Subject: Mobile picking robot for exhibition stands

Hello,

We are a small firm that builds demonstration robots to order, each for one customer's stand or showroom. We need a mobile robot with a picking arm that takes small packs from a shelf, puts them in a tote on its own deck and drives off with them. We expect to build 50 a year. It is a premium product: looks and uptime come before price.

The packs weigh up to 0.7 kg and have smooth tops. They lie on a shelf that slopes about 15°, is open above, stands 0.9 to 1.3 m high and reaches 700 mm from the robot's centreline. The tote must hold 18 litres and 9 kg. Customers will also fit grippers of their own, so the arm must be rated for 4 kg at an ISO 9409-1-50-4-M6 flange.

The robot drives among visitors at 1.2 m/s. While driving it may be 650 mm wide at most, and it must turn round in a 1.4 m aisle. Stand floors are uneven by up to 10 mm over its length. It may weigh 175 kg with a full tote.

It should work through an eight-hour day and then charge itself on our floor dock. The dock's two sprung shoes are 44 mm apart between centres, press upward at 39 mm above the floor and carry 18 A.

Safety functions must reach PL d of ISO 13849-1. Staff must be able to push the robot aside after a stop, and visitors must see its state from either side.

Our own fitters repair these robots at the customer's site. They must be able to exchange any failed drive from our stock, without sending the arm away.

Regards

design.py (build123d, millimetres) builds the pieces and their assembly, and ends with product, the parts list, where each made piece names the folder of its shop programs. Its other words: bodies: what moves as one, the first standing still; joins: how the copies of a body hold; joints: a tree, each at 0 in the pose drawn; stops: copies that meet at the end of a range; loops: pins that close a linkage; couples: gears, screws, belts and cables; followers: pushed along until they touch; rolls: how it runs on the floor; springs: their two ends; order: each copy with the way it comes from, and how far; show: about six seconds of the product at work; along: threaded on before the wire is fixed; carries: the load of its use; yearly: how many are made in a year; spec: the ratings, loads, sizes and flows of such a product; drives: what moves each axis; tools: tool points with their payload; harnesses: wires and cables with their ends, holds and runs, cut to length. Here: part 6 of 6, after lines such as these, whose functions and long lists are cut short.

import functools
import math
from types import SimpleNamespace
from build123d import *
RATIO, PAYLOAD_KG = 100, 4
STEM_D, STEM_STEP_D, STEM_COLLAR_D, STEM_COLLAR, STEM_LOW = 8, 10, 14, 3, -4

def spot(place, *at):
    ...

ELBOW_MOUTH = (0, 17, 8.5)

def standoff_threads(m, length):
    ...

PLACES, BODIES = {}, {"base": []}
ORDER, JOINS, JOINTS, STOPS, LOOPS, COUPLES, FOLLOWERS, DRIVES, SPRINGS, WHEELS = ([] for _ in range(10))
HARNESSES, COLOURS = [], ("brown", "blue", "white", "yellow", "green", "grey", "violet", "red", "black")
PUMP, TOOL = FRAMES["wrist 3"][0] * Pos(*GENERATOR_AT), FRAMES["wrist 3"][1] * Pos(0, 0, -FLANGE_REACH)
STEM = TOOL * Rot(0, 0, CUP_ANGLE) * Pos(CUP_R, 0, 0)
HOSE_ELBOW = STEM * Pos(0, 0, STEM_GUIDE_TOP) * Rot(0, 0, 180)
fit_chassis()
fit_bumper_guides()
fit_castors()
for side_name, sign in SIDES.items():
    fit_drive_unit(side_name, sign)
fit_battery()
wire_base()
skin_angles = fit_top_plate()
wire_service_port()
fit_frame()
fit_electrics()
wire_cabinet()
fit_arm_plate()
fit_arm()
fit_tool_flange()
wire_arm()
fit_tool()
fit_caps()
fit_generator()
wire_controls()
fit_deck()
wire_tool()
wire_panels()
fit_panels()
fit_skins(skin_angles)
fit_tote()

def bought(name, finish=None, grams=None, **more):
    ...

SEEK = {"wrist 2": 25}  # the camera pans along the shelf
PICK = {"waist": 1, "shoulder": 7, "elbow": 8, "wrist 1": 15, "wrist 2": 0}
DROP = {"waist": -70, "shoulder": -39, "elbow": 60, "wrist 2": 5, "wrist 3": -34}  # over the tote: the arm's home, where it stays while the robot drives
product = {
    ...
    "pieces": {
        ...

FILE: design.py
        "Standoff M3x22": bought("male-female hexagon standoff M3 x 22, brass", "brass", 5, threads=standoff_threads(3, 22)),
        "Sunk screw M3x10": bought("ISO10642 M3x10"),
        "Dowel 6x10": bought("ISO2338 6x10"),
        "Dowel 3x8": bought("ISO2338 3x8"),
        "Dowel 4x8": bought("ISO2338 4x8"),
        "Set screw M2x3": bought("ISO4026 M2x3"),
        "Button screw M4x10": bought("ISO7380 M4x10"),
        "Cap screw M3x8": bought("ISO4762 M3x8"),
        "Tapping screw 2.9x9.5": bought("TAPPING 2.9x9.5"),
        "Standoff M6x60": bought("male-female hexagon standoff M6 x 60, brass", "brass", 42, threads=standoff_threads(6, 60)),
        "Standoff M4x40": bought("male-female hexagon standoff M4 x 40, brass", "brass", 14, threads=standoff_threads(4, 40)),
        "Tapping screw 2.9x32": bought("TAPPING 2.9x32"),
        "Button screw M4x12": bought("ISO7380 M4x12"),
        "Button screw M6x8": bought("ISO7380 M6x8"),
        "Button screw M6x10": bought("ISO7380 M6x10"),
        "Button screw M4x16": bought("ISO7380 M4x16"),
        "Cap screw M4x12": bought("ISO4762 M4x12"),
        "Cap screw M4x50": bought("ISO4762 M4x50"),
    },
    # Stretched out with its payload, the arm asks 130 N m of the shoulder. That is over the torque at which the reducer's life is rated, within its permissible average
    # of 140 N m, and four fifths of what the motor gives without end (2.3 N m x 100 x 0.7). The drives limit the peak.
    "bodies": BODIES, "joins": JOINS, "joints": JOINTS, "stops": STOPS, "loops": LOOPS, "couples": COUPLES, "followers": FOLLOWERS, "drives": DRIVES, "springs": SPRINGS,
    # Near anything that the lasers see it creeps at 0.2 m/s, and stops in 21 of the 22.9 mm that the bumper has left after it trips.
    # The arm works with the suspension locked: stretched out with 4 kg, it leaves the centre of mass about 90 mm inside the wheels and castors.
    "rolls": {"along": [-1, 0, 0], "wheels": WHEELS},
    "tools": [{"on": "Tool flange-1", "at": spot(TOOL, 0, 0, 0), "payload_kg": PAYLOAD_KG}],
    "carries": [{"on": ["Tote-1"], "newtons": 90}],
    "harnesses": HARNESSES,
    "order": ORDER,
    "spec": {"grams": 150000, "volts": 25.6,
             "flows": [{"of": "air", "bar": 0.7, "in": spot(STEM, 0, 0, STEM_LOW - 6), "out": spot(HOSE_ELBOW, 0, ELBOW_MOUTH[1] - 2, ELBOW_MOUTH[2]), "bore": 2}]},  # 0.7 bar below the room's air
    "show": [{"move": SEEK, "seconds": 0.7}, {"move": PICK, "seconds": 0.7}, {"move": {name: 0 for name in PICK}, "seconds": 0.7},
             {"move": DROP, "seconds": 1.3}, {"move": {"roll": 300}, "seconds": 1.3}, {"move": {name: 0 for name in DROP}, "seconds": 1.3}],
}
